**Kick-off: crop-spraying drone, 10 litres**

The regional plant-protection service will tender for a battery-electric multirotor drone that sprays small and terraced fields, where tractors can't go and people now walk with knapsack sprayers. We plan on 300 a year.

What the service asks for:

- It carries 10 litres (10 kg) of liquid, and sprays it out within 5 minutes.
- It weighs 15 kg with its battery and an empty tank.
- It uses the packs that the service already owns: 44.4 V, 16 Ah, 276 x 160 x 92 mm, 4.1 kg. A crew changes the pack in the field without tools, and can fill the tank with the pack in place.
- It flies for 10 minutes on a pack and draws about 3 kW in loaded hover. Full thrust is at least twice the loaded weight, for gusts on slopes.
- For transport it stows, by hand and without tools, within 850 x 850 mm on a pick-up's bed and 750 mm under its cover.
- It stands in stubble, so nothing but its landing gear comes within 100 mm of the ground, stowed or ready to fly.
- It survives a 3 g landing on level ground with a full tank.
- It works from -15 to 50 °C, in rain and in its own spray, and is rinsed daily.
- One action at the craft cuts all power.

Tenders are won on price. Factory cost without the battery must stay under 3,000 euros, and district workshops must be able to replace a broken arm, leg or blade with hand tools.

We have the usual sheet-metal, machining, moulding, forming, printing and finishing equipment, and regular suppliers of castings, forgings, extrusions, composites, springs, heat treatment, electronics and drive components.

Please come back with a layout, the main sizes, and an honest list of what falls short.

## Design

**What 10 litres does to the rotors**

At the target mass the craft takes off at 25 kg. I size for just over 27 kg, because price may cost me some weight: that is 67 N a rotor with four rotors.

Hover power falls with disc area. A rotor of 824 mm sweeps 0.53 m², so its ideal power at 67 N is about 480 W. At an assumed 65% overall efficiency, four take 3.0 kW. Rotors of 660 mm would need 3.7 kW and leave 9 minutes from 80% of the pack. Six rotors on the same motor circle would have to shrink to about 620 mm to clear each other, with less total area and two more drives to pay for. So I take four, with 1,330 mm between opposite motors. Neighbouring axes are 940 mm apart, and the tips pass with 116 mm between them. The price of four is that losing one rotor loses the craft. So the flight controller must be set to keep it inside a boundary from which a falling craft can't reach people, drawn by the crew for each field, and to stop the other three rotors when one fails. Both settings are still to be made, and the boundary's margin worked out.

**Motors that turn the blades directly**

Hover needs about 2.4 N m at 2,530 rpm, and full thrust of 155 N at 3,900 rpm about 5.6 N m. A bought outrunner kit of 100 rpm/V gives 3 N m continuously and 7 at its peak. It makes 0.095 N m per ampere, so the peak takes 73 A from an 80 A controller. On 44.4 V it would reach 4,440 rpm unloaded. No gearbox is needed. Two 6901 bearings carry the shaft, preloaded by a wave spring under the upper one.

**Arms that thrust holds shut**

The arms must fold. If they swung sideways, thrust would bend the joint across its pin, and any play there would let the rotor tilt. I fold them down instead, about a pivot 30 mm below the tube's axis. Thrust then presses the end faces together: 155 N at 331 mm is 51 N m, or about 1 kN at the top of the face, 52 mm above the pivot. The latch only carries the arm when it isn't lifting. It shuts 4° past dead centre, with a ball detent.

The folded pod hangs 331 mm under a pivot that is 488 mm up. With the pod's 46 mm radius, that leaves 111 mm over the ground. The blades fold back along the arm into a foam holder.

**Aluminium, because of the price**

Carbon plates and tubes would be lighter. Bought in cut and drilled, they work against the cost limit, so plates and tubes are aluminium, and I accept the extra mass. The frame's two plates are 7075 sheet of 1.52 mm, laser cut. Arm tubes are 6061, 40 x 1 mm. At the outer root clamp, full thrust gives 155 N x 487 mm = 75 N m, and 65 MPa in the tube. Across the hinge's cross-bolt hole it is about 55 MPa, and perhaps three times that at the hole's rim, against a yield of 276. Its fatigue life in gusts still has to be worked out.

Each arm tube is clamped at both ends and crossed there by 4 mm shoulder screws in reamed holes, which set the rotor upright. A workshop can change a tube without a jig. Hinge halves are milled from 7075; at 1,200 of each a year, forging dies are hard to justify.

**Blades that fold and still hold 2.7 kN**

At 4,000 rpm a blade pulls (0.082 kg x 0.181 m + 0.009 kg x 0.040 m) x (419 rad/s)² = 2.7 kN. The blades are injection moulded in glass-filled nylon, 1,200 of each hand a year, over an aluminium bush. The eye has 160 mm² beside the bush, so 17 MPa on average and about 50 at its peak, where wet nylon at 50 °C bears 80; creep and fatigue aren't calculated yet.

A pivot screw held only in the hub would see 28 N m and 560 MPa. A 3 mm plate under both screw heads takes nearly half the pull. Bending falls to about 15 N m, or 300 MPa in an 8 mm shoulder of 42CrMo4 with a yield near 940. Hub and plate are bored to H7, so that both ends bear by form and not by friction.

**Tank low, battery on top of it**

The tank hangs between the legs on four brackets. Under the tank, the battery would take the pump's room and lie below every leak. It lies on a tray on top instead, held by two straps, and slides out to the rear. Since it covers the tank, the filler stands out in front.

The tank is rotationally moulded in HDPE: a hollow shape, at a volume that won't pay for a blow mould. Its inserts sit in blind pockets, so no screw reaches the liquid. The canopy is vacuum-formed ASA with 3° of draft.

A bought diaphragm pump of 5 L/min hangs on a cross rail, 119 mm over the ground. Four 110-015 tips pass about 0.6 L/min each at 3 bar, so 10 litres take a little over 4 minutes. Each nozzle hangs under its rotor, in the downwash.

**Legs for a 3 g landing**

Three g at 27 kg is 200 N a leg. The legs are 20 x 1 mm tubes splayed by 21°. At the socket's mouth, 164 mm inboard of the skid, the moment is 33 N m and the stress 121 MPa. Each socket sits under a 3 mm doubler that leads this moment into the root clamps. Tees and rail clamps are moulded nylon, with bolts through the tubes.

**Leads, hoses and water**

Each arm's power and signal leads run inside the tubes and across the open hinge, with slack for folding. Foam bungs shut each arm at its root and at its pod, and a silicone ring seals the hinge in flight. The hose runs outside, with a push-fit coupling at each pod. Grommets, a foam seal and drains serve the canopy. The power board has an outlet for each arm and separate converters for lamps, flight controller and receiver, so one fault leaves the others alive. The anti-spark battery plug is the isolator.

**Building and mending it**

Stubs, clamps and board go between the plates first, then legs, tank, rail and pump. Pods are built on the bench with their outer tubes and hung on the pivot screws. Then the leads are drawn through, and the latches, electronics, lamps and canopy follow. Blades, legs and tubes come off with hex keys and spanners.

**Check against the brief**

- 10 litres: to be confirmed by filling; by its outline the tank has room for about 11.
- Sprayed within 5 minutes: 4.2 by the tips' rating; to be tested with the hoses' losses.
- 15 kg: missed. I estimate 17.2 kg, so 27.2 at take-off. Where rules change at 25 kg, the operator needs the heavier class. Aluminium is only part of the cause: plates and tubes weigh about 2 kg, and carbon, at 1.6 g/cm³ against 2.7, would save 0.8 kg. Before release the service must choose: take 17.2 kg, or pay for carbon and for another 1.4 kg off other parts. Which parts could give that up still has to be worked out.
- Existing pack, changed without tools, filler free: met, with two straps and a plug, if the pack's upper edges are rounded as drawn. Square ones would catch on the leg sockets, 274 mm apart there, so measure a pack first.
- 10 minutes, 3 kW: 710 Wh x 0.8 / 3.0 kW = 11 minutes; to be tested, as it rests on the assumed efficiency.
- Twice the weight in thrust: 620 N against 267, or 2.3; to be tested on a stand.
- Stowed size: met, 729 x 729 x 676 mm over blade holders and antennas. Latches, arms and blades fold by hand.
- 100 mm of clearance: met, 111 stowed and 119 ready to fly. A nozzle dips to about 79 while its arm swings.
- 3 g landing: to be tested. The leg holds on paper, at 121 MPa against 276; the doubler, at an estimated 60 MPa for each g, and the moulded tees need a drop test.
- -15 to 50 °C, rain and rinsing: to be tested. The bearings are listed as plain 6901; they must become sealed ones.
- One action cuts power: met by the battery plug. With the rotors turning, though, a hand must reach between them; an isolator outside their discs isn't in the model yet. In flight, the crew can stop the motors only by the radio's kill switch.
- Repair with hand tools: met for arm tubes, legs and blades, which are changed in weighed pairs.
- 3,000 euros: not costed; parts and labour must be priced before release. Aluminium for carbon, the bought motor kit and the modest tooling serve it.

The weak spots are the blades and their pivots. Wet nylon at 50 °C is soft, and I expect flutter from about 4,500 rpm, not far above the 3,900 we use. A freshly charged pack has 50.4 V, enough for 5,040 rpm unloaded, so the motor controllers must be capped at 4,000. Full thrust takes 39 V before losses; whether a part-used pack gives that at 235 A must be calculated from its resistance. The screw's 3.8 mm neck is highly stressed by its own preload. Both need a spin test before anyone stands near. The model doesn't have the lighter craft: it shows the one of 17.2 kg, with aluminium plates and tubes.

design.py (build123d, millimetres) builds the pieces and their assembly, and ends with product, the parts list, where each made piece names the folder of its shop programs. Its other words: bodies: what moves as one, the first standing still; joins: how the copies of a body hold; joints: a tree, each at 0 in the pose drawn; stops: copies that meet at the end of a range; followers: pushed along until they touch; cables: drawn only; order: each copy with the way it comes from, and how far; show: about six seconds of the product at work; carries: the load of its use; yearly: how many are made in a year; spec: the ratings, loads, sizes and flows of such a product; drives: what moves each axis; tools: tool points with their payload; balances: it walks, flies, swims or balances; tolerances: datums, sizes and fits that matter, by piece. Part 1 of 4:

FILE: design.py
"""Folding 10 litre crop-spraying quadcopter, folded for transport. The lamps and the filler are at the front, -y."""
from functools import cache
from math import cos, radians, sin, sqrt, tan

from build123d import *


# ---------------------------------------------------------------- sizes

SHEET, HEAVY_SHEET = 1.52, 1.9                 # plates; the plate that carries the pump
CLEAR = {3: 3.4, 4: 4.5, 5: 5.5}               # clearance holes, ISO 273
PITCH = {3: 0.5, 4: 0.7, 5: 0.8, 6: 1.0}
LEAD_IN = 0.5
FITTED_D, FITTED_BORE = 4, 4.02                # shoulder screws in reamed holes clock each tube joint to 0.1 degree

# Axes
ARM_ANGLES = (45, 135, 225, 315)
ARM_Z = 518                                    # arm axis over the floor
FACE_R = 344                                   # where the hinge halves meet
PIVOT_X, PIVOT_Z = -10, -30                    # fold pivot, from the middle of that face
ROTOR_X = 321                                  # rotor axis beyond the face: 1330 between opposite motors
FOLD = 90
LATCH_OPEN, LATCH_SWING, LATCH_OVER = 28, 120, 4         # the latch shuts past its dead centre
BLADE_Y, BLADE_TOE = 40, 3                     # blade pivots; stowed blades lean together

TUBE_D, TUBE_WALL, TUBE_BORE = 40, 1, 40.1
STUB_START = 99
CLAMP_W, CLAMP_H, CLAMP_T, CLAMP_GAP = 58, 24, 8, 0.6
CLAMP_R, CLAMP_BOLT = (112, 174), 24.5         # the power board slides out between the inner clamps
FLOOR_Z, ROOF_Z = ARM_Z - CLAMP_H, ARM_Z + CLAMP_H       # the plates' inner faces
BELLY_Z = FLOOR_Z - SHEET
PLATE_RIM = 3.5
UPPER_REACH, UPPER_ARM, UPPER_WAIST, UPPER_WINDOW = 182, 31, 92, 56
GROMMET_D, GROMMETS = 16, ((-124, -44), (124, -44), (-66, -128))       # the leads' plugs pass these holes
LEAD_D, LEAD_R, DRAIN_D, DRAINS = 3.5, 3.6, 2.5, ((0, -150), (0, 150))
HARNESS_D, SIGNAL_D, HARNESS_Y, BUNG_T = 8, 2.5, 8, 8                  # an arm's leads pass on both sides of the cross screws
INLET_Y, INLET, INLET_SCREW = 132, (36, 16), 24          # QS8 panel socket

# Canopy
CANOPY_SIDE, CANOPY_PEAK, CANOPY_CORNER = 159, 163, 190
CANOPY_SHOULDER, CANOPY_H, CANOPY_DRAFT, CANOPY_WALL = 67, 92, 3, 1.5
CROWN_X, CROWN_Y, CROWN_CORNER, CROWN_AHEAD = 68, 84, 97, 12
CANOPY_EDGE = 8
RIB_R, RIB_PROUD, RIB_TOP, RIB_X = 12, 3, 51, 76
SEAL_T, SEAL_FITTED, SEAL_W = 4, 2.7, 8        # the rim squeezes the foam by a third
CANOPY_Z = FLOOR_Z + SEAL_FITTED
ARCH_R, COLLAR_R = 31, 37
POST_X, POST_END, POST_W, POST_H, POST_SCREWS = 133, 163, 8, 13, (139, 149)
CANOPY_SCREW_Z, POST_THREAD = 9, 7

# Hinge
SLEEVE_AF, SLEEVE_L, SLEEVE_STOP, CABLE_BORE = 45, 60, 14, 29
SLIT_W, SLIT_L = 1.5, 21
PINCH_Y, PINCH_IN, PINCH_LUG = 26, 5.5, (11, 30, 13)     # lug: length, reach, height
FLANGE_L, BOSS_W, BOSS_Z = 20, 18, 29.4
LUG_R, LUG_W, FORK_GAP, PIVOT_D, BUSH_D, BUSH_L = 7, 15, 17.2, 6, 8, 7
FIXED_BOLT_X, MOVING_BOLT_X, FORK_LEAN = -35, 45, 30
RING_BORE, RING_CORD, RING_DEPTH, RING_GROOVE = 32, 2.5, 2, 3.2    # O-ring 32 x 2.5, squeezed 20 %
RING_SEAT = RING_BORE + 0.8                    # stretched, it stays in the open hinge
LATCH_X, LATCH_REACH, CATCH_D, CATCH_Z, GUARD_H = -9, 36, 8, 33, 6
CATCH_PIN, CATCH_SLEEVE, CATCH_SEAT, CATCH_CHAMFER, DIMPLE_D = 6.08, 8, 23.7, 0.6, 3.6   # the sleeve is pressed on
PLUNGER_D, PLUNGER_L, PLUNGER_COLLAR, BALL_D, BALL_TRAVEL = 6, 6, 1, 5, 1.6
THRUST_T, LATCH_SHOULDER = 1.6, 10
LEVER_Z = BOSS_Z + THRUST_T
LEVER_HUB, LEVER_W, LEVER_L, LEVER_H, LEVER_HOOK = 20, 14, 47, 13, 7
LEVER_SEAT, LEVER_WASHER, LEVER_UNDER, DOWEL_R, DOWEL_D = 7.7, 12.6, 3.5, 8, 3
FORK_BORE, LEVER_BORE, DOWEL_BORE, DOWEL_DEPTH = 6.03, 6.1, 2.98, 7      # reamed
PLUNGER_BORE, PLUNGER_DEPTH = 5.98, 7          # reamed

# Pod, from where the rotor's axis meets the arm's
POD_D, MOUNT_BOTTOM, MOUNT_TOP, DECK_T, BAY_D = 92, -12, 13, 3, 87
NECK_W, SOCKET_D, SOCKET_X, SOCKET_END, SOCKET_FLOOR = 60, 46, -103, -56, -59
MOUNT_SLIT, MOUNT_PINCH_X, MOUNT_BOLT_X = 27, (-96, -85), -88
WIRE_WAY, PHASE_R, PHASE_ANGLES = (34, 16), 31, (-20, 0, 20)             # the slot passes the controller's XT90 plug
LIGHT_X, DRAIN_X = -36, 38                     # in the cover: the arm light's lead, and a drain
WIRE_WAY_L, COVER_THREAD, MOTOR_THREAD = 22, 8, 9                        # depths
COVER_D, COVER_H, COVER_WALL, COVER_PAD, COVER_SCREW_R = 90, 14, 2, 4.5, 39.5
COVER_FLOOR_D = 83                             # a ledge round the floor keeps the wall behind the outer chamfer
MOTOR_SCREW_R, SPIGOT_D, POST_D, POST_TOP = 17.5, 27, 43, 39
STATOR_D, STATOR_Z, STATOR_H, SLOTS, POLES = 81, 18, 20, 36, 42
SHAFT_D, SHAFT_HEAD, BEARING_D, BEARING_W, BEARING_SPLIT = 12, 18, 24, 6, 15.8   # bearing 6901
PRELOAD_H = 1.2                                # the upper bearing floats on a wave spring
BELL_RIM, BELL_UNDER, BELL_TOP, BELL_BORE, MAGNET_H = 14, 42, 47, 89.2, 22
VENT_D, VENT_R, VENTS = 16, 31, 6
HUB_D, HUB_W, HUB_BASE, HUB_SEAT, HUB_STOP, HUB_SCREW_R = 42, 20, 5, 10, (19, 25.4), 15
ROOT_W, ROOT_T, SHANK_T, WASHER_T = 28, 16, 5.6, 1       # 2.7 kN at 4000 rpm: 17 MPa across the eye and 50 at its peak; it bears 80 wet at 50 C
EYE_BUSH = 18                                  # moulded into the eye
PIN_D, PIN_L, PIN_PLAY, WAVE_GAP = 8, 25, 0.05, 1.2      # the blade screw's shoulder, borne by the hub's seat and by the plate
PIN_HEAD = (13, 3)                             # across, high
PIN_KEY, PIN_PILOT = (4, 3), (4.1, 4)          # across, deep: hexagon socket and its pilot hole
PIN_THREAD, PIN_NECK, PIN_FILLET, PIN_EDGE = (5, 8), (3.8, 1.5), 0.5, 0.3    # across, long: thread and its relief
HUB_PLATE_T = 3.04                             # ties the heads of both blade screws together
HUB_H = HUB_SEAT + ROOT_T + 2 * WASHER_T + WAVE_GAP
PIN_SEAT = HUB_H + HUB_PLATE_T - PIN_L
BLADE_Z = BELL_TOP + HUB_SEAT + WASHER_T + ROOT_T / 2
# Blade of a 32 x 11 inch propeller: distance from its pivot, width, thickness, angle, rise. It is free of flutter to 4500 rpm, wet at 50 C
BLADE = ((28, 29, 6, 4, 0), (46, 36, 6, 16, 0), (75, 53, 6, 21, 0), (105, 61, 6, 18, 0), (140, 60, 6, 14, 0), (190, 55, 5.4, 11, 0),
         (240, 48, 4.3, 9, 0.5), (290, 39, 3.2, 7.5, 1.5), (332, 30, 2.3, 6.5, 3), (362, 24, 1.8, 6, 4.5), (372, 15, 1.5, 6, 5))
CAMBER = 0.03                                  # of the width: 65 N at 2500 rpm in hover, 155 N at 3900
BLADE_EDGE, ROOT_L, EYE_NOSE, GATE_FLAT = 0.8, 13, 11.3, 13.7
HOLDER_T, HOLDER_X, HOLDER_W, HOLDER_IN, HOLDER_OUT = 20, -260, 122, -34, 94
ROD_D, ROD_END, ROD_FLANGE, ROD_SLEEVE, ROD_SCREW_R = 18, -175, (40, 14), (23, 69), 15.5
ROD_WALL, ROD_SLOT_Z, ROD_SLOT = 1, -124, (40, 10)
COVER_Z = MOUNT_BOTTOM - COVER_H

# Landing gear
LEG_D, LEG_WALL, LEG_SPLAY, LEG_Y = 20, 1, 21, 75
SKID_X, SKID_L, PAD_D, PAD_WALL, PAD_L = 325, 540, 30, 5.25, 150
SKID_Z = PAD_D / 2
LEG_START, LEG_END, LEG_MOUTH, LEG_BOLTS = 11, 491, 457, (466, 481)     # along the leg, from the skid's axis
LEG_BORE, LEG_SOCKET_W, LEG_SOCKET_FOOT, LEG_SOCKET_THREAD = 20.1, 24, (34, 8), 9
LEG_SOCKET_SCREWS = [(x, y) for x in (-28, 5) for y in (-7, 7)]
DOUBLER_T = 3.04                               # leads each leg's moment into the root clamps
SOCKET_Z = BELLY_Z - DOUBLER_T
RAIL_Z, RAIL_SHORT = 177, 15
SHELL_WALL, EAR_D, EAR_T, EAR_Y, SHELL_GAP, SHELL_L = 3, 12, 4.2, 18, 0.2, 32       # the ears close on each other
TEE_L, TEE_H, TEE_EAR, TEE_SEAT, RAIL_CLAMP_L, RAIL_EAR = 56, 42, 29, 12.4, 42, 32

# Tank
TANK_W, TANK_FRONT, TANK_REAR, TANK_TOP, SUMP_Z, TANK_WALL, TANK_EDGE = 250, -150, 128, 368, 205, 3, 12
FILLER_Y, FILLER_D, FILLER_Z, THROAT_D, THROAT_Z, THROAT_PITCH = -258, 130, 389, 116, 424, 3
CAP_Z, CAP_H, CAP_WALL, CAP_DISH, CAP_GRIPS, CAP_GRIP = 392, 37, 3, (84, 7), 8, (20, 27, 1.2)       # grip: wide, high, proud
CAP_BORE, CAP_THREAD, CAP_PLAY, GASKET_T = 112.8, (13, 24), 0.5, 3      # the neck squeezes the sponge by a third
OUTLET_Y, FLOAT_AT, PORT_D, PORT_THREAD, PORT_DROP = -45, (26, -4), 26, 20, 9           # M20 x 1.5
BREATHER_AT, BREATHER_D = (56, -137), 8
BROW_TOP, RIDGE_TOP, RIDGE_REAR, FILLER_HOLE, THROAT_BORE = 396, 378, 190, 110, 105     # the battery slides out over the ridge
SADDLE_W, SADDLE_TOP = 100, 376                # carries the tray, and leaves a lane for each strap
BRACKET_Z, BRACKET_W, BRACKET_COLLAR, BRACKET_LUG, BRACKET_PINCH = 322, 12, (26, 28), (20, 10), 15.5     # collar: across, long; lug: reach, long
BRACKET_FOOT, BRACKET_SCREW, BRACKET_BOLT = (54, 12, 4), 20, -8
INSERT_D, INSERT_L, INSERT_THREAD, INSERT_HOLE = 10.5, 12, 10, 6.6      # the pocket is 0.5 under the knurl; tray and brackets bear on the inserts' faces
TRAY_W, TRAY_TAB, TRAY_SCREW_Y, TRAY_SCREW_Z, BEND_R = 180, 60, 20, 346, 2
STRAP_X, STRAP_W, STRAP_T = 70, 25, 1.5
TRAY_Z = SADDLE_TOP
BATTERY, MAT_T = (276, 160, 92), 2
BATTERY_LIFT = SHEET + 0.7 * MAT_T             # the straps squeeze the pad
PUMP_X, PUMP_Y, PUMP_Z, PUMP_FEET, PUMP_CLAMPS = -52, -4, 144, (25, 31), (-70, -34)
PUMP_PLATE_Z = RAIL_Z - SHELL_GAP / 2 - EAR_T - HEAVY_SHEET

# Avionics
MAST_X, MAST_D, MAST_TOP, FOOT_D, FOOT_H, FOOT_SCREW_R, FOOT_SLIT = 209, 6, 653, 40, 32, 16, (2.4, 12)
WING_IN, WING_OUT, WING_W = 131, 246, 66
HEAD_D, HEAD_H, HEAD_SEAT, PUCK_D, PUCK_H, PUCK_SEAM, PUCK_BOOT = 34, 13, 9, 65, 18, 46, (7, 6, 13)      # boot: across, long, height
LAMP_X, LAMP_Z, LAMP_D, LAMP_R, LAMP_DEPTH, LAMP_WALL, LAMP_BACK = 37, 526, 22, 21, 30, 2, -167
LAMP_SCREWS = [(x, y) for x in (-28.5, 28.5) for y in (-14.5, 14.5)]    # beside the lamps, so that the gasket is squeezed all round
LAMP_FOOT_SCREWS = ((-11, -146), (11, -146))
HEAT_PAD_D, HEAT_PAD_ROOM, HEAT_PADS = 18, 22, ((-LAMP_X, 0), (0, 0), (LAMP_X, 0))    # they lead the heat of lamps and camera into the bracket
LAMP_SEAL, PANE_T, LAMP_LEAD = 0.7 * MAT_T, 1, (6, 9)     # squeezed gasket; glass; the lead's hole and its height
WHIP_X, WHIP_Y, WHIP_L, WHIP_LEAN = 43, -131, 92, 32
BOARD_W, BOARD_T, BOARD_SCREW, SPACER_H = 110, 1.6, 49, 10
DAMPER_XY, DAMPER_H = 50, 10
BOARD_Z, DECK_Z = FLOOR_Z + SPACER_H, ROOF_Z + SHEET + DAMPER_H
CLIP_R, METER_Z, METER_OFF, METER_RISE = 272, 265, 23, 15

# ---------------------------------------------------------------- sketches and features

UP = (Align.CENTER, Align.CENTER, Align.MIN)
DOWN = (Align.CENTER, Align.CENTER, Align.MAX)


def outline(corners, plane=Plane.XY):
    """A closed sketch through corners (x, y) or (x, y, radius)."""
    with BuildSketch(plane) as sketch:
        Polygon(*[c[:2] for c in corners], align=None)
        for c in corners:
            if len(c) == 3:
                fillet(sketch.vertices().sort_by_distance((*c[:2], 0))[0], c[2])
    return sketch.sketch


def both_sides(corners):
    """The corners of the +x half, and back along their mirror image."""
    return [*corners, *[(-c[0], *c[1:]) for c in reversed(corners) if c[0]]]


def polar(r, *angles):
    return [(r * cos(radians(a)), r * sin(radians(a))) for a in angles]


def on_diagonals(*spots):
    """Spots (along an arm, across it), for all four arms."""
    return [(r * cos(radians(a)) - t * sin(radians(a)), r * sin(radians(a)) + t * cos(radians(a))) for a in ARM_ANGLES for r, t in spots]


def lathe(profile):
    """Adds the solid that a profile of (radius, z) turns about Z."""
    revolve(outline(profile, Plane.XZ), Axis.Z)


def pipe(d, wall, length):
    Cylinder(d / 2, length, align=UP)
    Cylinder(d / 2 - wall, length, align=UP, mode=Mode.SUBTRACT)


def drill(spots, way, d, depth, point=False, lead=0):
    """Cuts holes that start at the spots and run along way; point: with the drill's cone; lead: a chamfer at the mouth."""
    with Locations(*[Plane(at, z_dir=way).location for at in spots]):
        Cylinder(d / 2, depth, align=UP, mode=Mode.SUBTRACT)
        if lead:
            Cone(d / 2 + lead, d / 2, lead, align=UP, mode=Mode.SUBTRACT)
        if point:
            with Locations((0, 0, depth)):
                Cone(d / 2, 0, 0.3 * d, align=UP, mode=Mode.SUBTRACT)


def tap(spots, way, d, depth):
    """A blind thread, with its core hole three pitches deeper."""
    drill(spots, way, d - PITCH[d], depth + 3 * PITCH[d], point=True)
    drill(spots, way, d, depth)


def at_z(spots, z):
    return [(x, y, z) for x, y in spots]


def leg_x(z):
    """Where a leg's axis passes that height."""
    return SKID_X - (z - SKID_Z) * tan(radians(LEG_SPLAY))


def along_leg(z):
    return (z - SKID_Z) / cos(radians(LEG_SPLAY))


QUARTERS = (45, 135, 225, 315)

# ---------------------------------------------------------------- centre frame


def body_plan(side_x, peak_x, side_y, corner, radius):
    """Eight sides, the left and right one creased in the middle; corner is the distance of the arm faces."""
    diagonal = corner * sqrt(2)
    right = [(diagonal - side_y, -side_y, radius), (side_x, side_x - diagonal, radius), (peak_x, 0, 10 * radius), (side_x, diagonal - side_x, radius), (diagonal - side_y, side_y, radius)]
    return both_sides(right)


def canopy_plan(out, radius=8):
    return body_plan(CANOPY_SIDE + out, CANOPY_PEAK + out, CANOPY_SIDE + out, CANOPY_CORNER + out, radius)


CLAMP_BOLTS = on_diagonals(*[(r, side * CLAMP_BOLT) for r in CLAMP_R for side in (-1, 1)])
ROOT_PINS = on_diagonals((CLAMP_R[0], 0))  # through the stubs' inner ends, where they are not bent
CORNERS = ((1, 1), (1, -1), (-1, 1), (-1, -1))
DOUBLER_BOLTS = [CLAMP_BOLTS[k] for k in (0, 2, 3)]
DOUBLER_SCREWS = [(leg_x(SOCKET_Z) + x, LEG_Y + y) for x, y in LEG_SOCKET_SCREWS]
SOCKET_SCREWS = [(i * x, j * y) for i, j in CORNERS for x, y in DOUBLER_SCREWS]
WING_SCREWS = [(side * x, 0) for side in (1, -1) for x in POST_SCREWS]
SPACERS = polar(BOARD_SCREW * sqrt(2), 0, 90, 180, 270)
DAMPERS = [(x * DAMPER_XY, y * DAMPER_XY) for x in (1, -1) for y in (1, -1)]
INLET_SCREWS = [(side * INLET_SCREW, INLET_Y) for side in (1, -1)]
WHIPS = [(side * WHIP_X, WHIP_Y) for side in (1, -1)]


@cache
def make_lower_plate():
    with BuildPart() as plate:
        with BuildSketch():
            add(outline(canopy_plan(PLATE_RIM)))
            for spots, d in ((CLAMP_BOLTS + WING_SCREWS + SPACERS + INLET_SCREWS + list(LAMP_FOOT_SCREWS), CLEAR[3]), (SOCKET_SCREWS, CLEAR[4]), (ROOT_PINS, FITTED_D + 0.3), (WHIPS, 6.6),
                             (GROMMETS, GROMMET_D), (DRAINS, DRAIN_D)):
                with Locations(*spots):
                    Circle(d / 2, mode=Mode.SUBTRACT)
            with Locations((0, INLET_Y)):
                RectangleRounded(INLET[0] + 0.6, INLET[1] + 0.6, 1, mode=Mode.SUBTRACT)
        extrude(amount=SHEET)
    return plate.part


@cache
def make_upper_plate():
    waist = UPPER_WAIST * sqrt(2) - UPPER_ARM
    corners = on_diagonals((waist, -UPPER_ARM), (UPPER_REACH, -UPPER_ARM), (UPPER_REACH, UPPER_ARM), (waist, UPPER_ARM))
    with BuildPart() as plate:
        with BuildSketch() as plan:
            add(outline([(*c, r) for c, r in zip(corners, (20, 4, 4, 20) * 4)]))
            add(outline([(*c, 10) for c in polar(UPPER_WINDOW / cos(radians(22.5)), *(22.5 + 45 * k for k in range(8)))]), mode=Mode.SUBTRACT)
            with PolarLocations(sum(CLAMP_R) / 2, 4, ARM_ANGLES[0]):
                RectangleRounded(44, 34, 8, mode=Mode.SUBTRACT)
            with Locations(*CLAMP_BOLTS, *DAMPERS):
                Circle(CLEAR[3] / 2, mode=Mode.SUBTRACT)
            with Locations(*ROOT_PINS):
                Circle((FITTED_D + 0.3) / 2, mode=Mode.SUBTRACT)
        extrude(amount=SHEET)
    return plate.part


@cache
def make_leg_doubler():
    """As it lies under the rear left arm; its neighbours are turned over."""
    (ax, ay), (bx, by), (cx, cy) = DOUBLER_BOLTS
    rim, outer = 6, leg_x(SOCKET_Z) + LEG_SOCKET_W / 2 + 2
    with BuildPart() as doubler:
        with BuildSketch():
            add(outline([(ax - rim, ay - rim, rim), (outer, ay - rim, 10), (outer, by - rim, 10), (cx, cy + rim * sqrt(2), rim), (cx - rim, cy + 2, rim), (cx - rim, LEG_Y + 12, 20), (ax - rim, ay + rim, 10)]))
            for spots, d in ((DOUBLER_BOLTS, CLEAR[3]), (DOUBLER_SCREWS, CLEAR[4])):
                with Locations(*spots):
                    Circle(d / 2, mode=Mode.SUBTRACT)
        extrude(amount=DOUBLER_T / 2, both=True)
    return doubler.part


@cache
def make_root_clamp():
    """One of two like halves; the tube runs along Z, the plate lies at +Y."""
    with BuildPart() as clamp:
        with BuildSketch():
            add(outline(both_sides([(CLAMP_W / 2, CLAMP_GAP / 2), (CLAMP_W / 2, CLAMP_H, 1.5)])))
            Circle(TUBE_D / 2, mode=Mode.SUBTRACT)
        extrude(amount=CLAMP_T / 2, both=True)
        drill([(x, CLAMP_H, 0) for x in (-CLAMP_BOLT, CLAMP_BOLT)], (0, -1, 0), CLEAR[3], CLAMP_H)
        drill([(0, CLAMP_H, 0)], (0, -1, 0), FITTED_BORE, CLAMP_H)
    return clamp.part


STUB_L = FACE_R - SLEEVE_STOP - STUB_START
STUB_HOLES = ((CLAMP_R[0] - STUB_START, FITTED_BORE), (FACE_R + FIXED_BOLT_X - STUB_START, FITTED_BORE))
OUTER_L = ROTOR_X + SOCKET_FLOOR - SLEEVE_STOP
OUTER_HOLES = ((MOVING_BOLT_X - SLEEVE_STOP, FITTED_BORE), (ROTOR_X + MOUNT_BOLT_X - SLEEVE_STOP, FITTED_BORE))


def cross_holes(d, holes):
    """Mouth, direction and size of each hole (place, size) or (place, size, angle from X) across a tube along Z."""
    return [((x * d / 2, y * d / 2, z), (-x, -y, 0), size) for z, size, *angle in holes for x, y in polar(1, sum(angle))]


def drilled_tube(d, wall, length, holes=()):
    with BuildPart() as tube:
        pipe(d, wall, length)
        for mouth, way, size in cross_holes(d, holes):
            drill([mouth], way, size, d)
    return tube.part


@cache
def make_stub_tube():
    return drilled_tube(TUBE_D, TUBE_WALL, STUB_L, STUB_HOLES)


@cache
def make_outer_tube():
    return drilled_tube(TUBE_D, TUBE_WALL, OUTER_L, OUTER_HOLES)


@cache
def make_tube_bung():
    """Closed-cell foam that shuts a tube's end round its two leads; the slits let them in, and close in the tube."""
    with BuildPart() as bung:
        with BuildSketch():
            Circle(TUBE_D / 2 - TUBE_WALL + 0.5)
            for side, d in ((1, HARNESS_D), (-1, SIGNAL_D)):
                with Locations((0, side * HARNESS_Y)):
                    Circle(d / 2, mode=Mode.SUBTRACT)
                    Rectangle(0.6, TUBE_D, align=(Align.CENTER, Align.MIN if side > 0 else Align.MAX), mode=Mode.SUBTRACT)
        extrude(amount=BUNG_T)
    return bung.part


# ---------------------------------------------------------------- canopy

CANOPY_LEAN = tan(radians(CANOPY_DRAFT))
RIBS = [(CANOPY_PEAK, 0, 0), (CANOPY_PEAK, 0, 180), *[(CANOPY_SIDE, x, a) for x in (RIB_X, -RIB_X) for a in (90, 270)]]


@cache
def canopy_body(inset, skirt=0):
    """The canopy as a solid, inset from its outer skin, and run on below the rim by skirt."""
    shoulder = CANOPY_SHOULDER - 0.75 * CANOPY_EDGE
    crease = (CANOPY_PEAK - CANOPY_SIDE) / 2
    levels = ((canopy_plan(20 * CANOPY_LEAN - CANOPY_EDGE), 0, -20), (canopy_plan(-shoulder * CANOPY_LEAN - CANOPY_EDGE), 0, shoulder),
              (body_plan(CROWN_X, CROWN_X + crease, CROWN_Y, CROWN_CORNER, 0), CROWN_AHEAD, CANOPY_H - CANOPY_EDGE))
    with BuildPart() as body:
        ConvexPolyhedron([(x, y - ahead, z) for plan, ahead, z in levels for x, y, _ in plan], align=Align.NONE)
        offset(amount=CANOPY_EDGE - inset, kind=Kind.ARC)
        r = RIB_R - inset
        for reach, aside, angle in RIBS:
            with Locations(Rot(0, 0, angle) * Pos(reach + RIB_PROUD - RIB_R, aside, 0) * Rot(0, -CANOPY_DRAFT, 0) * Rot(0, 0, 180)):
                with Locations((0, 0, RIB_TOP)):
                    Cylinder(r, RIB_TOP + skirt + 2, align=DOWN)
                    Sphere(r, arc_size1=0, align=UP)
        split(bisect_by=Plane.XY.offset(-skirt))
    return body.part


def arch(r, down, plane=Plane.XY):
    with BuildSketch(plane) as sketch:
        Circle(r)
        Rectangle(2 * r, 2 * r, align=(Align.CENTER, Align.MAX))
        split(bisect_by=Plane.XZ.offset(down), keep=Keep.BOTTOM)
    return sketch.sketch


@cache
def make_canopy():
    skin, room = canopy_body(0), canopy_body(CANOPY_WALL, 5)
    with BuildPart() as canopy:
        add(skin)
        add(room, mode=Mode.SUBTRACT)
        for a in ARM_ANGLES:
            face = Plane(Rot(0, 0, a) * Pos(CANOPY_CORNER - 12, 0, ARM_Z - CANOPY_Z) * Rot(90, 90, 0))
            extrude(arch(ARCH_R, 30, face), amount=20, dir=face.z_dir, mode=Mode.SUBTRACT)
        for side in (1, -1):
            drill([(side * (CANOPY_PEAK + 5), 0, FLOOR_Z + CANOPY_SCREW_Z - CANOPY_Z)], (-side, 0, 0), CLEAR[3], 10)
    return canopy.part


@cache
def make_canopy_seal():
    with BuildPart() as seal:
        with BuildSketch():
            add(outline(canopy_plan(PLATE_RIM)))
            with Locations((CANOPY_PEAK, 0), (-CANOPY_PEAK, 0)):
                RectangleRounded(12, 22, 4)
            add(outline(canopy_plan(PLATE_RIM - SEAL_W)), mode=Mode.SUBTRACT)
            RectangleRounded(2 * POST_END + 1, POST_W + 2, 1, mode=Mode.SUBTRACT)
        extrude(amount=SEAL_T)
    return seal.part


@cache
def make_canopy_post():
    with BuildPart() as post:
        with Locations((POST_X, 0, 0)):
            Box(POST_END - POST_X, POST_W, POST_H, align=(Align.MIN, Align.CENTER, Align.MIN))
        drill([(x, 0, 0) for x in POST_SCREWS], (0, 0, 1), 3, POST_H)  # M3
        tap([(POST_END, 0, CANOPY_SCREW_Z)], (-1, 0, 0), 3, POST_THREAD)
    return post.part


@cache
def make_arm_collar():
    """Fills the canopy's arch round a stub, which runs along Z; Y is up."""
    down, grip = CLAMP_H - SEAL_FITTED, TUBE_D / 2 - 0.5
    with BuildPart() as collar:
        extrude(arch(COLLAR_R, down), amount=4)
        extrude(arch(ARCH_R, down), amount=-6)
        extrude(arch(ARCH_R - 3, down - 1, Plane.XY.offset(-2)), amount=-4, mode=Mode.SUBTRACT)
        extrude(arch(ARCH_R - 1, down + 1, Plane.XY.offset(1)), amount=3, mode=Mode.SUBTRACT)
        with Locations((0, 0, 1)):
            Cone(ARCH_R - 3, grip + 1.5, 5, align=UP)
        split(bisect_by=Plane.XZ.offset(down), keep=Keep.BOTTOM)
        drill([(0, 0, -2)], (0, 0, 1), 2 * grip, 8)
    return collar.part


# ---------------------------------------------------------------- hinge; X runs out along the arm from the face, Z is up in flight

HALF = SLEEVE_AF / 2
FLAT = HALF * tan(radians(22.5))
OCTAGON = both_sides([(FLAT, -HALF), (HALF, -FLAT), (HALF, FLAT), (FLAT, HALF)])


def pinch_spots(way):
    return [(way * (SLEEVE_L - PINCH_IN), side * PINCH_Y) for side in (1, -1)]


def sleeve(way, bolt_x):
    """Adds an eight-sided sleeve that runs from the face along way, with its pinch lugs."""
    length, reach, height = PINCH_LUG
    end, root = way * SLEEVE_L, way * (SLEEVE_L - length)
    extrude(outline(OCTAGON, Plane.YZ), amount=SLEEVE_L, dir=(way, 0, 0))
    for side in (1, -1):
        lug = [(end, 0), (end, side * reach, 2), (root, side * reach, 2), (root, side * HALF, 5), (root - way * 6, side * HALF), (root - way * 6, 0)]
        extrude(outline(lug), amount=height / 2, both=True)
    with Locations((end, 0, 0)):
        Box(2 * SLIT_L, 3 * reach, SLIT_W, mode=Mode.SUBTRACT)
    drill(at_z(pinch_spots(way), 0), (0, 0, 1), CLEAR[3], height)
    drill(at_z(pinch_spots(way), 0), (0, 0, -1), 3, height)  # M3
    drill([(bolt_x, 0, HALF)], (0, 0, -1), FITTED_BORE, SLEEVE_AF)


def sleeve_bores(way):
    drill([(way * SLEEVE_L, 0, 0)], (-way, 0, 0), TUBE_BORE, SLEEVE_L - SLEEVE_STOP, lead=LEAD_IN)
    drill([(0, 0, 0)], (way, 0, 0), CABLE_BORE, SLEEVE_STOP, lead=LEAD_IN)


@cache
def make_fixed_hinge_half():
    flange = both_sides([(HALF, -HALF), (HALF, FLAT), (BOSS_W / 2, BOSS_Z)])
    with BuildPart() as half:
        sleeve(-1, FIXED_BOLT_X)
        extrude(outline(flange, Plane.YZ), amount=FLANGE_L, dir=(-1, 0, 0))
        with BuildSketch(Plane.XZ):  # the fork
            with Locations((PIVOT_X, PIVOT_Z)):
                Circle(LUG_R)
            (x, z), reach = polar(LUG_R, -FORK_LEAN)[0], FLANGE_L / 2
            knee = PIVOT_Z + z + (reach - x) / tan(radians(FORK_LEAN))
            add(outline([(PIVOT_X + a, b) for a, b in both_sides([(reach, -HALF), (reach, knee), (x, PIVOT_Z + z)])]))
        extrude(amount=HALF, both=True)
        with Locations((PIVOT_X, 0, -HALF)):
            Box(2 * FLANGE_L, FORK_GAP, 20, align=DOWN, mode=Mode.SUBTRACT)
        sleeve_bores(-1)
        drill([(PIVOT_X, HALF, PIVOT_Z)], (0, -1, 0), FORK_BORE, SLEEVE_AF)
        with BuildSketch(Plane.YZ):  # groove of the face seal
            Circle(RING_SEAT / 2 + RING_GROOVE)
            Circle(RING_SEAT / 2, mode=Mode.SUBTRACT)
        extrude(amount=-RING_DEPTH, mode=Mode.SUBTRACT)
        drill([(LATCH_X, 0, BOSS_Z)], (0, 0, -1), 5, BOSS_Z)  # M5
        drill([(LATCH_X - DOWEL_R, 0, BOSS_Z)], (0, 0, -1), DOWEL_BORE, DOWEL_DEPTH, point=True)
    return half.part


@cache
def make_moving_hinge_half():
    heel = PIVOT_X - (-PIVOT_Z - HALF)  # lies against the fixed sleeve when the arm hangs
    with BuildPart() as half:
        sleeve(1, MOVING_BOLT_X)
        with BuildSketch(Plane.XZ):  # the lug
            with Locations((PIVOT_X, PIVOT_Z)):
                Circle(LUG_R)
            add(outline([(PIVOT_X, PIVOT_Z + LUG_R), (PIVOT_X - LUG_R, PIVOT_Z), (heel, PIVOT_Z - 3), (heel, PIVOT_Z - 15, 1), (PIVOT_X + 9, PIVOT_Z - 15, 14),
                         (13, -HALF, 6.5), (20, -HALF), (20, -HALF + 1), (0, -HALF + 1), (0, PIVOT_Z + LUG_R)]))
        extrude(amount=LUG_W / 2, both=True)
        with Locations((3, 5.5, HALF), (3, -5.5, HALF)):  # ears that guard the catch
            Box(6, 4, GUARD_H, align=UP)
        with Locations((LATCH_X + LATCH_REACH, 0, HALF)):  # the catch, which wears a sleeve
            Cylinder(CATCH_D / 2, CATCH_SEAT - HALF, align=UP)
            Cylinder(CATCH_PIN / 2, CATCH_Z - HALF, align=UP)
        chamfer(half.faces().sort_by(Axis.Z)[-1].edges(), CATCH_CHAMFER)
        with Locations((LATCH_X + LATCH_REACH, 0, CATCH_Z)):  # the detent's dimple
            Cone(0, DIMPLE_D / 2, DIMPLE_D / 2, align=DOWN, mode=Mode.SUBTRACT)
        sleeve_bores(1)
        drill([(PIVOT_X, LUG_W / 2, PIVOT_Z)], (0, -1, 0), BUSH_D, LUG_W)
    return half.part


HOOK_IN, HOOK_WALL = LATCH_REACH - 8.5, LATCH_REACH + CATCH_D / 2 - 0.03  # at dead centre the wall bites the catch's sleeve
DETENT_AT = polar(LATCH_REACH, -LATCH_OVER)[0]


@cache
def make_latch_lever():
    """Its pivot is Z, and it stands on its washer at z = 0. The catch enters the hook from +Y, and the outer wall draws it in and past centre, where the detent drops."""
    inner, shut, wide = HOOK_WALL - CATCH_D - 1, 180 - LATCH_OVER, 180 + LATCH_SWING  # the last two: where the dowel lies
    spread = 11  # half the angle that the dowel fills
    with BuildPart() as lever:
        with BuildSketch() as plan:
            Circle(LEVER_HUB / 2)
            Rectangle(LEVER_L, LEVER_W, align=(Align.MIN, Align.CENTER))
            fillet(plan.vertices().filter_by_position(Axis.X, 1, LEVER_HUB), 5)
            fillet(plan.vertices().group_by(Axis.X)[-1], 3)
        extrude(amount=LEVER_H)
        extrude(plan.sketch, amount=-LEVER_HOOK)
        with Locations((HOOK_IN, 0, 0)):
            Box(2 * LEVER_L, 2 * LEVER_HUB, LEVER_HOOK, align=(Align.MAX, Align.CENTER, Align.MAX), mode=Mode.SUBTRACT)
        with BuildSketch():  # the bar is relieved between hub and hook
            with Locations((LEVER_HUB / 2, 0)):
                Rectangle(HOOK_IN - LEVER_HUB / 2, 2 * LEVER_HUB, align=(Align.MIN, Align.CENTER))
            with BuildLine():  # the dowel's track
                CenterArc((0, 0), DOWEL_R + 0.1, shut, wide - shut)
            trace(line_width=DOWEL_D + 0.4)
            with Locations(*polar(DOWEL_R + 0.1, shut + 1, wide - 1)):
                Circle(DOWEL_D / 2 + 0.2)
            add(outline([(0, 0), *polar(2 * LEVER_HUB, shut - spread, 240, wide + spread)]) - Face(Wire.make_circle(DOWEL_R + 0.1)) & Face(Wire.make_circle(LEVER_HUB / 2 + 1)))
        extrude(amount=LEVER_UNDER, mode=Mode.SUBTRACT)
        slot = [(inner, -LEVER_W), (HOOK_WALL, -LEVER_W), (HOOK_WALL, 3, 10), (HOOK_WALL + 3, LEVER_W), (inner, LEVER_W)]
        extrude(outline(slot, Plane.XY.offset(-LEVER_HOOK)), amount=LEVER_HOOK + LEVER_UNDER, dir=(0, 0, 1), mode=Mode.SUBTRACT)
        drill([(*DETENT_AT, LEVER_UNDER)], (0, 0, 1), PLUNGER_BORE, PLUNGER_DEPTH)
        drill([(0, 0, 0)], (0, 0, 1), LEVER_BORE, LEVER_H)
        drill([(0, 0, LEVER_SEAT)], (0, 0, 1), LEVER_WASHER, LEVER_H)
    return lever.part


# ---------------------------------------------------------------- pod; Z is the rotor's axis, the arm comes from -X

COVER_SCREWS = polar(COVER_SCREW_R, *QUARTERS)
MOTOR_SCREWS = polar(MOTOR_SCREW_R, *QUARTERS)
HUB_SCREWS = polar(HUB_SCREW_R, *QUARTERS)
ROD_SCREWS = polar(ROD_SCREW_R, *QUARTERS)
BLADE_PIVOTS = [(0, BLADE_Y), (0, -BLADE_Y)]
PHASES = polar(PHASE_R, *PHASE_ANGLES)
MOUNT_PINCHES = [(x, side * PINCH_Y) for side in (1, -1) for x in MOUNT_PINCH_X]


def bay(plane, d=BAY_D):
    """The controller's room, with a boss at each cover screw."""
    with BuildSketch(plane) as sketch:
        Circle(d / 2)
        with PolarLocations(COVER_SCREW_R + 4, 4, QUARTERS[0]):
            SlotCenterToCenter(8, 8, mode=Mode.SUBTRACT)
        offset(amount=-6.5)
        offset(amount=6.5)
    return sketch.sketch


@cache
def make_motor_mount():
    with BuildPart() as mount:
        with BuildSketch(Plane.XY.offset(MOUNT_BOTTOM)) as plan:
            Circle(POD_D / 2)
            Rectangle(-SOCKET_END, NECK_W, align=(Align.MAX, Align.CENTER))
            fillet(plan.vertices().filter_by_position(Axis.X, -POD_D / 2, -1), 20)
        extrude(amount=MOUNT_TOP - MOUNT_BOTTOM)
        with BuildSketch(Plane.YZ.offset(SOCKET_X)) as socket:
            Circle(SOCKET_D / 2)
            Rectangle(SOCKET_D, SLEEVE_AF, mode=Mode.INTERSECT)
            with Locations((0, MOUNT_BOTTOM)):
                Rectangle(NECK_W, MOUNT_TOP - MOUNT_BOTTOM, align=(Align.CENTER, Align.MIN))
            fillet(socket.vertices().filter_by(lambda v: 15 < abs(v.X) < SOCKET_D / 2), 6.5)
        extrude(amount=SOCKET_END - SOCKET_X)
        extrude(bay(Plane.XY.offset(MOUNT_BOTTOM)), amount=MOUNT_TOP - DECK_T - MOUNT_BOTTOM, mode=Mode.SUBTRACT)
        drill([(SOCKET_X, 0, 0)], (1, 0, 0), TUBE_BORE, SOCKET_FLOOR - SOCKET_X, lead=LEAD_IN)
        with BuildSketch(Plane.YZ.offset(SOCKET_FLOOR)):
            SlotOverall(*WIRE_WAY)
        extrude(amount=WIRE_WAY_L, mode=Mode.SUBTRACT)
        with Locations((SOCKET_X, 0, 0)):
            Box(2 * MOUNT_SLIT, 2 * NECK_W, SLIT_W, mode=Mode.SUBTRACT)
        drill(at_z(MOUNT_PINCHES, 0), (0, 0, 1), CLEAR[3], MOUNT_TOP)
        drill(at_z(MOUNT_PINCHES, 0), (0, 0, -1), 3, -MOUNT_BOTTOM)  # M3
        drill([(MOUNT_BOLT_X, 0, HALF)], (0, 0, -1), FITTED_BORE, SLEEVE_AF)
        drill([(0, 0, MOUNT_TOP)], (0, 0, -1), SPIGOT_D, DECK_T, lead=LEAD_IN)
        drill(at_z(MOTOR_SCREWS, MOUNT_TOP), (0, 0, -1), CLEAR[4], DECK_T)
        drill(at_z(PHASES, MOUNT_TOP), (0, 0, -1), CLEAR[5], DECK_T)
        tap(at_z(COVER_SCREWS, MOUNT_BOTTOM), (0, 0, 1), 3, COVER_THREAD)
    return mount.part


COVER_PROFILE = [(0, 0), (COVER_D / 2 - 3, 0), (COVER_D / 2, 3), (COVER_D / 2, COVER_H), (0, COVER_H)]


@cache
def make_pod_cover():
    """Shuts the controller's bay and cools it; the nozzle rod hangs on its pad."""
    with BuildPart() as cover:
        lathe(COVER_PROFILE)
        extrude(bay(Plane.XY.offset(COVER_PAD)), amount=COVER_H, mode=Mode.SUBTRACT)
        extrude(bay(Plane.XY.offset(COVER_WALL), COVER_FLOOR_D), amount=COVER_PAD - COVER_WALL, mode=Mode.SUBTRACT)
        Cylinder(ROD_FLANGE[0] / 2, COVER_PAD, align=UP)
        drill(at_z(COVER_SCREWS, 0), (0, 0, 1), CLEAR[3], COVER_H)
        drill(at_z(ROD_SCREWS, 0), (0, 0, 1), 3, COVER_PAD)  # M3
        drill([(LIGHT_X, 0, 0), (DRAIN_X, 0, 0)], (0, 0, 1), CLEAR[3], COVER_WALL)
    return cover.part


def post_profiles():
    """Outside, from the spigot up, and the bore, from the top down."""
    foot, seat, land = MOUNT_TOP - DECK_T, BEARING_D / 2 - 0.008, BEARING_D / 2 - 1.5  # the lower seat is N7
    slide, floor = BEARING_D / 2 + 0.005, POST_TOP - BEARING_W - PRELOAD_H  # the upper one H7
    outside = [(SPIGOT_D / 2 - 0.32, foot), (SPIGOT_D / 2 - 0.02, foot + 0.3), (SPIGOT_D / 2 - 0.02, MOUNT_TOP), (POST_D / 2 + 1.5, MOUNT_TOP), (POST_D / 2 + 1.5, STATOR_Z),
               (POST_D / 2 - 0.02, STATOR_Z), (POST_D / 2 - 0.02, POST_TOP - LEAD_IN), (POST_D / 2 - 0.02 - LEAD_IN, POST_TOP)]
    bore = [(slide + 0.3, POST_TOP), (slide, POST_TOP - 0.3), (slide, floor), (land, floor),
            (land, MOUNT_TOP + BEARING_W), (seat, MOUNT_TOP + BEARING_W), (seat, foot + 0.3), (seat + 0.3, foot)]
    return outside, bore


@cache
def make_stator_post():
    outside, bore = post_profiles()
    with BuildPart() as post:
        lathe(outside + bore)
        tap(at_z(MOTOR_SCREWS, MOUNT_TOP), (0, 0, 1), 4, MOTOR_THREAD)
    return post.part


def bell_profiles():
    """Outside, from the middle of the top, and the inside, from the rim."""
    r, bore = POD_D / 2, BELL_BORE / 2
    outside = [(SHAFT_D / 2 + 0.3, BELL_TOP), (HUB_D / 2, BELL_TOP), (r - 2, BELL_TOP - 2.5), (r, BELL_TOP - 4.5), (r, BELL_RIM)]
    inside = [(bore + 0.3, BELL_RIM), (bore, BELL_RIM + 0.3), (bore, POST_TOP), (bore - 2, POST_TOP), (bore - 2, BELL_UNDER), (SHAFT_D / 2 - 0.015, BELL_UNDER), (SHAFT_D / 2 - 0.015, BELL_TOP - 0.3)]
    return outside, inside


@cache
def make_motor_bell():
    """With magnets, shaft and hub it is balanced to G6.3, by epoxy putty in the corner above the magnets."""
    outside, inside = bell_profiles()
    with BuildPart() as bell:
        lathe(outside + inside)
        with PolarLocations(VENT_R, VENTS):
            with Locations((0, 0, BELL_UNDER)):
                Cylinder(VENT_D / 2, 6, align=UP, mode=Mode.SUBTRACT)
        drill(at_z(HUB_SCREWS, BELL_UNDER), (0, 0, 1), 4, BELL_TOP - BELL_UNDER)  # M4
    return bell.part


SHAFT_FOOT = MOUNT_TOP + 0.3  # short of the lower inner ring, so that the end screw clamps both rings, sleeve and spacer to the bell
SHAFT_PROFILE = [(SHAFT_D / 2 - LEAD_IN, SHAFT_FOOT), (SHAFT_D / 2, SHAFT_FOOT + LEAD_IN), (SHAFT_D / 2, BELL_TOP), (SHAFT_HEAD / 2 - 0.02, BELL_TOP),
                 (SHAFT_HEAD / 2 - 0.02, BELL_TOP + 2.5), (SHAFT_HEAD / 2 - 0.02 - LEAD_IN, BELL_TOP + 3)]
SHAFT_THREAD = 11


@cache
def make_motor_shaft():
    with BuildPart() as shaft:
        lathe([(0, SHAFT_FOOT), *SHAFT_PROFILE, (0, BELL_TOP + 3)])
        tap([(0, 0, SHAFT_FOOT)], (0, 0, 1), 5, SHAFT_THREAD)
    return shaft.part


@cache
def make_propeller_hub():
    """Stands on the bell at z = 0; the shaft's head centres it. The two blocks stop the stowed blades."""
    inner, outer = HUB_STOP
    with BuildPart() as hub:
        with BuildSketch() as plan:
            Circle(HUB_D / 2)
            SlotCenterToCenter(2 * BLADE_Y, HUB_W, rotation=90)
            fillet(plan.vertices().filter_by(lambda v: 1 < abs(v.Y) < HUB_D / 2), 5)
        extrude(amount=HUB_H)
        with Locations((0, 0, HUB_BASE)):
            Box(HUB_D, 2 * inner, HUB_H, align=UP, mode=Mode.SUBTRACT)
        with Locations((0, outer + HUB_W, HUB_SEAT), (0, -outer - HUB_W, HUB_SEAT)):
            Box(HUB_D, 2 * HUB_W, HUB_H, align=UP, mode=Mode.SUBTRACT)
        drill([(0, 0, 0)], (0, 0, 1), SHAFT_HEAD, HUB_BASE)
        drill(at_z(HUB_SCREWS, 0), (0, 0, 1), CLEAR[4], HUB_BASE)
        drill(at_z(BLADE_PIVOTS, 0), (0, 0, 1), PIN_THREAD[0], HUB_SEAT)  # M5
        drill(at_z(BLADE_PIVOTS, HUB_SEAT), (0, 0, -1), PIN_D, HUB_SEAT - PIN_SEAT, lead=PIN_EDGE)  # H7
    return hub.part


@cache
def make_hub_plate():
    with BuildPart() as plate:
        with BuildSketch():
            SlotCenterToCenter(2 * BLADE_Y, HUB_W, rotation=90)
        extrude(amount=HUB_PLATE_T)
        drill(at_z(BLADE_PIVOTS, HUB_PLATE_T), (0, 0, -1), PIN_D, HUB_PLATE_T, lead=PIN_FILLET)  # H7; the chamfer clears the fillet under the head
    return plate.part


def blade_screw_profiles():
    """Thread, relief, shoulder and head, from the tip; the head bears at z = 0."""
    (size, threaded), (neck, relief), (head, high) = PIN_THREAD, PIN_NECK, PIN_HEAD
    r, tip = (PIN_D - PIN_PLAY) / 2, -PIN_L - threaded
    return ([(size / 2 - LEAD_IN, tip), (size / 2, tip + LEAD_IN), (size / 2, -PIN_L - relief)],
            [(neck / 2, -PIN_L - relief, PIN_FILLET), (neck / 2, -PIN_L, PIN_FILLET)],
            [(r - PIN_EDGE, -PIN_L), (r, PIN_EDGE - PIN_L), (r, 0, PIN_FILLET)],
            [(head / 2, 0), (head / 2, high - LEAD_IN), (head / 2 - LEAD_IN, high)])


@cache
def make_blade_screw():
    """A shoulder screw of class 10.9, with a thread short enough to clear the bell. Its shoulder is greased; it is drawn onto its seat with 4 N m and thread lock."""
    threaded, relief, shoulder, head = blade_screw_profiles()
    tip, top = threaded[0][1], head[-1][1]
    with BuildPart() as screw:
        lathe([(0, tip), *threaded, *relief, *shoulder, *head, (0, top)])
        drill([(0, 0, top)], (0, 0, -1), *PIN_PILOT, point=True)
        with BuildSketch(Plane.XY.offset(top)):
            RegularPolygon(PIN_KEY[0] / 2, 6, major_radius=False)
        extrude(amount=-PIN_KEY[1], mode=Mode.SUBTRACT)
    return screw.part


def blade_section(x, width, thick, angle, rise, full=0.0):
    """An aerofoil with its leading edge toward +Y; full = 1 swells it to the flat bar of the root. Its weight lies forward, against flutter."""
    shape = ((1, 0, 0), (0.85, 0.55, 0.17), (0.45, 0.82, 0.18), (-0.1, 0.58, 0.08), (-0.6, 0.2, 0), (-1, 0, 0))
    slope, body, bow = tan(radians(angle)), thick - BLADE_EDGE, (1 - full) * CAMBER * width
    edges = []
    for side, column in ((1, 1), (-1, 2)):
        points = [(x, s[0] * width / 2, rise + slope * s[0] * width / 2 + bow * (1 - s[0] ** 2) + side * (BLADE_EDGE / 2 + body * (full / 2 + (1 - full) * s[column]))) for s in shape]
        edges.append(Edge.make_spline([Vector(p) for p in points], parameters=[1 - s[0] for s in shape]))
    top, bottom = edges
    return Wire([top, Edge.make_line(top @ 1, bottom @ 1), bottom, Edge.make_line(bottom @ 0, top @ 0)])

@cache
def make_propeller_blade_ccw():
    """The pivot is Z, the span X. Blades are weighed on a knife edge, and fitted in pairs whose moments differ by 0.2 % at most."""
    root = blade_section(ROOT_L, ROOT_W, SHANK_T, 0, 0, full=1)
    sections = [blade_section(*row, full=max(0, 0.75 - 0.25 * k)) for k, row in enumerate(BLADE)]
    r = ROOT_W / 2
    with BuildPart() as blade:
        add(Solid.make_loft([root, *sections]))
        with BuildSketch():
            Circle(r)
            Rectangle(ROOT_L, ROOT_W, align=(Align.MIN, Align.CENTER))
        extrude(amount=SHANK_T / 2, both=True)
        for side in (1, -1):  # the eye; its wall is thinner toward the span, where the bush doesn't bear, so that no lump forms
            for plane in (Plane.XY, Plane.XY.offset(side * ROOT_T / 2)):
                with BuildSketch(plane):
                    draft = 0.1 + 0.02 * abs(plane.origin.Z)
                    Circle(r - draft)
                    split(bisect_by=Plane.YZ, keep=Keep.BOTTOM)
                    Ellipse(EYE_NOSE - draft, r - draft)
            loft()
        drill([(0, 0, -ROOT_T / 2)], (0, 0, 1), EYE_BUSH, ROOT_T)
        split(bisect_by=Plane.YZ.offset(-GATE_FLAT))
    return blade.part


@cache
def make_propeller_blade_cw():
    other = make_propeller_blade_ccw()
    with BuildPart() as blade:
        add(other)
        mirror(about=Plane.XZ, mode=Mode.REPLACE)
    return blade.part


@cache
def make_blade_holder():
    """Clips on the outer tube at the origin; the stowed blades pass through its toothed slots."""
    half, mouth = HOLDER_W / 2, TUBE_D / 2 - 4
    with BuildPart() as holder:
        with BuildSketch():
            add(outline(both_sides([(mouth + 6, HOLDER_IN, 3), (42, HOLDER_IN, 10), (half, 25, 30), (half, HOLDER_OUT, 6)])[1:-1]))
            Circle(TUBE_D / 2 - 0.5, mode=Mode.SUBTRACT)
            add(outline(both_sides([(mouth + 5, HOLDER_IN), (mouth, -TUBE_D / 2), (mouth, 0)])), mode=Mode.SUBTRACT)
            for side in (1, -1):
                teeth = [(side * (51 - 4.7 * k), BLADE_Z + (2 if k % 2 else 6)) for k in range(11)]
                add(outline([(side * 4, BLADE_Z - 3), (side * 51, BLADE_Z - 3), *teeth]), mode=Mode.SUBTRACT)
                with Locations((side * half, BLADE_Z)):  # a slit lets the blade swing out
                    Rectangle(24, 1.5, mode=Mode.SUBTRACT)
        extrude(amount=HOLDER_T)
    return holder.part


ROD_SOCKET_PROFILE = [(ROD_SLEEVE[0] / 2 - 1, -ROD_SLEEVE[1]), (ROD_SLEEVE[0] / 2, 1 - ROD_SLEEVE[1]), (ROD_SLEEVE[0] / 2, -ROD_FLANGE[1]),
                      (ROD_FLANGE[0] / 2 - 1, -ROD_FLANGE[1]), (ROD_FLANGE[0] / 2, 1 - ROD_FLANGE[1]), (ROD_FLANGE[0] / 2, 0)]
ROD_BORE = ROD_D + 0.1


@cache
def make_rod_socket():
    with BuildPart() as socket:
        lathe([(ROD_BORE / 2, -ROD_SLEEVE[1]), *ROD_SOCKET_PROFILE, (ROD_BORE / 2, 0)])
        drill(at_z(ROD_SCREWS, 0), (0, 0, -1), CLEAR[3], ROD_FLANGE[1])
    return socket.part


ROD_L = COVER_Z - ROD_END


@cache
def make_nozzle_rod():
    """The hose enters by the slot and runs down inside."""
    with BuildPart() as rod:
        pipe(ROD_D, ROD_WALL, ROD_L)
        with BuildSketch(Plane.YZ):
            with Locations((0, ROD_SLOT_Z - ROD_END)):
                SlotOverall(*ROD_SLOT, rotation=90)
        extrude(amount=-ROD_D, mode=Mode.SUBTRACT)
    return rod.part


# ---------------------------------------------------------------- landing gear

LEG_L = LEG_END - LEG_START
LEG_HOLES = (*[(s - LEG_START, CLEAR[3]) for s in LEG_BOLTS], (along_leg(BRACKET_Z) + BRACKET_BOLT - LEG_START, CLEAR[3]), (TEE_EAR - LEG_START, CLEAR[3], 90))
TEE_BOLTS = ((0, 0), (0, TEE_EAR))  # through the skid and the leg
SKID_HOLES = tuple((SKID_L / 2 + y, CLEAR[3]) for y in (-LEG_Y, LEG_Y))
RAIL_L = round(2 * (leg_x(RAIL_Z) - RAIL_SHORT))
RAIL_BOLTS, PUMP_BOLTS = ((-RAIL_EAR, 0),), ((0, 0),)  # through the rail, in its end clamps and in the pump's
RAIL_HOLES = (*[(RAIL_L / 2 + side * (leg_x(RAIL_Z) - RAIL_EAR), CLEAR[3], 90) for side in (1, -1)], *[(RAIL_L / 2 + x, CLEAR[3]) for x in PUMP_CLAMPS])


@cache
def make_leg():
    return drilled_tube(LEG_D, LEG_WALL, LEG_L, LEG_HOLES)


@cache
def make_skid():
    return drilled_tube(LEG_D, LEG_WALL, SKID_L, SKID_HOLES)


@cache
def make_cross_rail():
    return drilled_tube(LEG_D, LEG_WALL, RAIL_L, RAIL_HOLES)


@cache
def make_skid_sleeve():
    return drilled_tube(PAD_D, PAD_WALL, PAD_L)


def down_leg(s, aside=0):
    """(x, z) of a point on the leg, from where its axis meets the socket's sole."""
    d, a = along_leg(SOCKET_Z) - s, radians(LEG_SPLAY)
    return d * sin(a) + aside * cos(a), -d * cos(a) + aside * sin(a)


LEG_WAY = (-sin(radians(LEG_SPLAY)), 0, cos(radians(LEG_SPLAY)))


@cache
def make_leg_socket():
    half, (foot, thick) = LEG_SOCKET_W / 2, LEG_SOCKET_FOOT
    side = half / cos(radians(LEG_SPLAY))
    profile = [(-foot, 0), (side, 0), (*down_leg(LEG_MOUTH, half), 1.5), (*down_leg(LEG_MOUTH, -half), 1.5), (thick * tan(radians(LEG_SPLAY)) - side, -thick, 5), (-foot, -thick, 1.5)]
    with BuildPart() as socket:
        extrude(outline(profile, Plane.XZ), amount=half, both=True)
        x, z = down_leg(LEG_MOUTH)
        drill([(x, 0, z)], LEG_WAY, LEG_BORE, LEG_END - LEG_MOUTH, lead=LEAD_IN)
        drill([(x, half, z) for x, z in map(down_leg, LEG_BOLTS)], (0, -1, 0), CLEAR[3], LEG_SOCKET_W)
        drill(at_z(LEG_SOCKET_SCREWS[:2], 0), (0, 0, -1), 4, thick)  # M4
        tap(at_z(LEG_SOCKET_SCREWS[2:], 0), (0, 0, -1), 4, LEG_SOCKET_THREAD)
    return socket.part


def clamp_shell(pipes, ears, gap, bolts):
    """Half of a moulded tube clamp, open toward -Z. pipes: (direction, from, to); ears: pairs of screws; bolts pass through the tubes, and carry the load."""
    outer = LEG_D / 2 + SHELL_WALL
    with BuildPart() as shell:
        for angle, start, end in pipes:
            lean = 0.03 * outer
            with BuildPart(mode=Mode.PRIVATE) as barrel:
                with Locations(Pos(start, 0, 0) * Rot(0, 90, 0)):
                    Cylinder(outer, end - start, align=UP)
                extrude(outline([(start, gap / 2), (end, gap / 2), (end - lean, outer + 1), (start + lean, outer + 1)], Plane.XZ), amount=outer + 1, both=True, mode=Mode.INTERSECT)
            add(barrel.part.rotate(Axis.Z, angle))
        for a, b in ears:
            with BuildSketch(Plane.XY.offset(gap / 2)):
                SlotCenterPoint(((a[0] + b[0]) / 2, (a[1] + b[1]) / 2), a, EAR_D)
            extrude(amount=EAR_T, taper=2)
        add(clamp_room(pipes), mode=Mode.SUBTRACT)
        drill(at_z([spot for pair in ears for spot in pair] + list(bolts), 0), (0, 0, 1), CLEAR[3], outer)
        drill(at_z(bolts, TEE_SEAT), (0, 0, 1), 9, SHELL_WALL)
    return shell.part


def clamp_room(pipes, past=1):
    """The tubes that a clamp holds."""
    return [Solid.make_cylinder(LEG_D / 2, end + past - (start - past if start else 0), Plane.YZ.offset(start - past if start else 0)).rotate(Axis.Z, angle) for angle, start, end in pipes]


TEE = ((0, -TEE_L / 2, TEE_L / 2), (90, 0, TEE_H)), (((EAR_Y, TEE_EAR), (-EAR_Y, TEE_EAR)),), SHELL_GAP, TEE_BOLTS
TUBE_CLAMP = ((90, -SHELL_L / 2, SHELL_L / 2),), (((EAR_Y, 0), (-EAR_Y, 0)),), SHELL_GAP, PUMP_BOLTS


def rail_clamp(hand):
    """The rail leaves along -X; the leg leans toward it at hand * Y."""
    return ((90 + hand * LEG_SPLAY, -RAIL_CLAMP_L / 2, RAIL_CLAMP_L / 2), (180, 0, TEE_H + 4)), (((-RAIL_EAR, EAR_Y), (-RAIL_EAR, -EAR_Y)),), SHELL_GAP, RAIL_BOLTS


@cache
def make_tee_half():
    return clamp_shell(*TEE)


@cache
def make_tube_clamp_half():
    return clamp_shell(*TUBE_CLAMP)


@cache
def make_rail_clamp_half():
    return clamp_shell(*rail_clamp(1))


@cache
def make_rail_clamp_mate():
    return clamp_shell(*rail_clamp(-1))


# ---------------------------------------------------------------- tank, drawn where it hangs

BRACKET_INSERTS = [Plane((i * TANK_W / 2, j * LEG_Y + y, BRACKET_Z), (0, 1, 0), (i, 0, 0)) for i, j in CORNERS for y in (BRACKET_SCREW, -BRACKET_SCREW)]
TRAY_INSERTS = [Plane((i * TANK_W / 2, j * TRAY_SCREW_Y, TRAY_SCREW_Z), (0, 1, 0), (i, 0, 0)) for i, j in CORNERS]
INSERTS = BRACKET_INSERTS + TRAY_INSERTS


def block(plan, side, front, radius):
    """The solid that three convex views share, with all edges rounded."""
    with BuildPart() as solid:
        for k, (corners, plane) in enumerate(((plan, Plane.XY), (side, Plane.YZ), (front, Plane.XZ))):
            if corners:
                with BuildSketch(plane):
                    add(outline(corners))
                    offset(amount=-radius, kind=Kind.INTERSECTION)
                extrude(amount=500, both=True, mode=Mode.INTERSECT if k else Mode.ADD)
        offset(amount=radius, kind=Kind.ARC)
    return solid.part


@cache
def tank_body():
    """The tank as a solid."""
    x, r = TANK_W / 2, FILLER_D / 2
    belly = block(both_sides([(x - 30, TANK_FRONT), (x, TANK_FRONT + 30), (x, TANK_REAR - 14), (x - 14, TANK_REAR)]),
                  [(TANK_FRONT - 20, TANK_TOP), (TANK_FRONT - 20, 250), (-80, SUMP_Z), (20, SUMP_Z), (TANK_REAR + 20, 264), (TANK_REAR + 20, TANK_TOP)],
                  both_sides([(36, SUMP_Z - 20), (x + 20, 312), (x + 20, TANK_TOP + 20)]), TANK_EDGE)
    brow = block(both_sides([(77, -174), (77, -116)]), [(-200, 238), (-100, 238), (-100, BROW_TOP), (-200, BROW_TOP)], None, 9)
    saddle = block(both_sides([(SADDLE_W / 2, -145), (SADDLE_W / 2, 125)]), [(-200, 320), (200, 320), (200, SADDLE_TOP), (-200, SADDLE_TOP)], None, 10)
    ridge = block(both_sides([(102, 98), (102, 166), (80, RIDGE_REAR)]), [(80, 280), (200, 280), (200, RIDGE_TOP), (80, RIDGE_TOP)], None, 10)
    with BuildPart() as spout:
        with BuildSketch():
            with Locations((0, FILLER_Y)):
                Circle(r)
                Rectangle(2 * r, -FILLER_Y - 135, align=(Align.CENTER, Align.MIN))
        extrude(amount=FILLER_Z)
        split(bisect_by=Plane((0, -174, 257), z_dir=(0, sin(radians(34)), cos(radians(34)))))
        split(bisect_by=Plane.XY.offset(250))
        back = spout.faces().sort_by(Axis.Y)[-1]
        fillet(spout.faces().sort_by(Axis.Z)[-1].edges() - back.edges(), 6)
        fillet(spout.faces().filter_by(GeomType.PLANE).filter_by(lambda f: -0.9 < f.normal_at().Z < -0.7)[0].edges().filter_by(lambda e: e.bounding_box().size.Z > 1), 10)
    with BuildPart() as tank:
        add([belly, brow, saddle, ridge, spout.part])
        with Locations(*[face.location for face in INSERTS]):  # blind pockets, so that no screw reaches the liquid
            Cylinder(INSERT_D / 2, INSERT_L + 1, align=DOWN, mode=Mode.SUBTRACT)
    return tank.part


SUMP_PORTS = [(0, OUTLET_Y), FLOAT_AT]
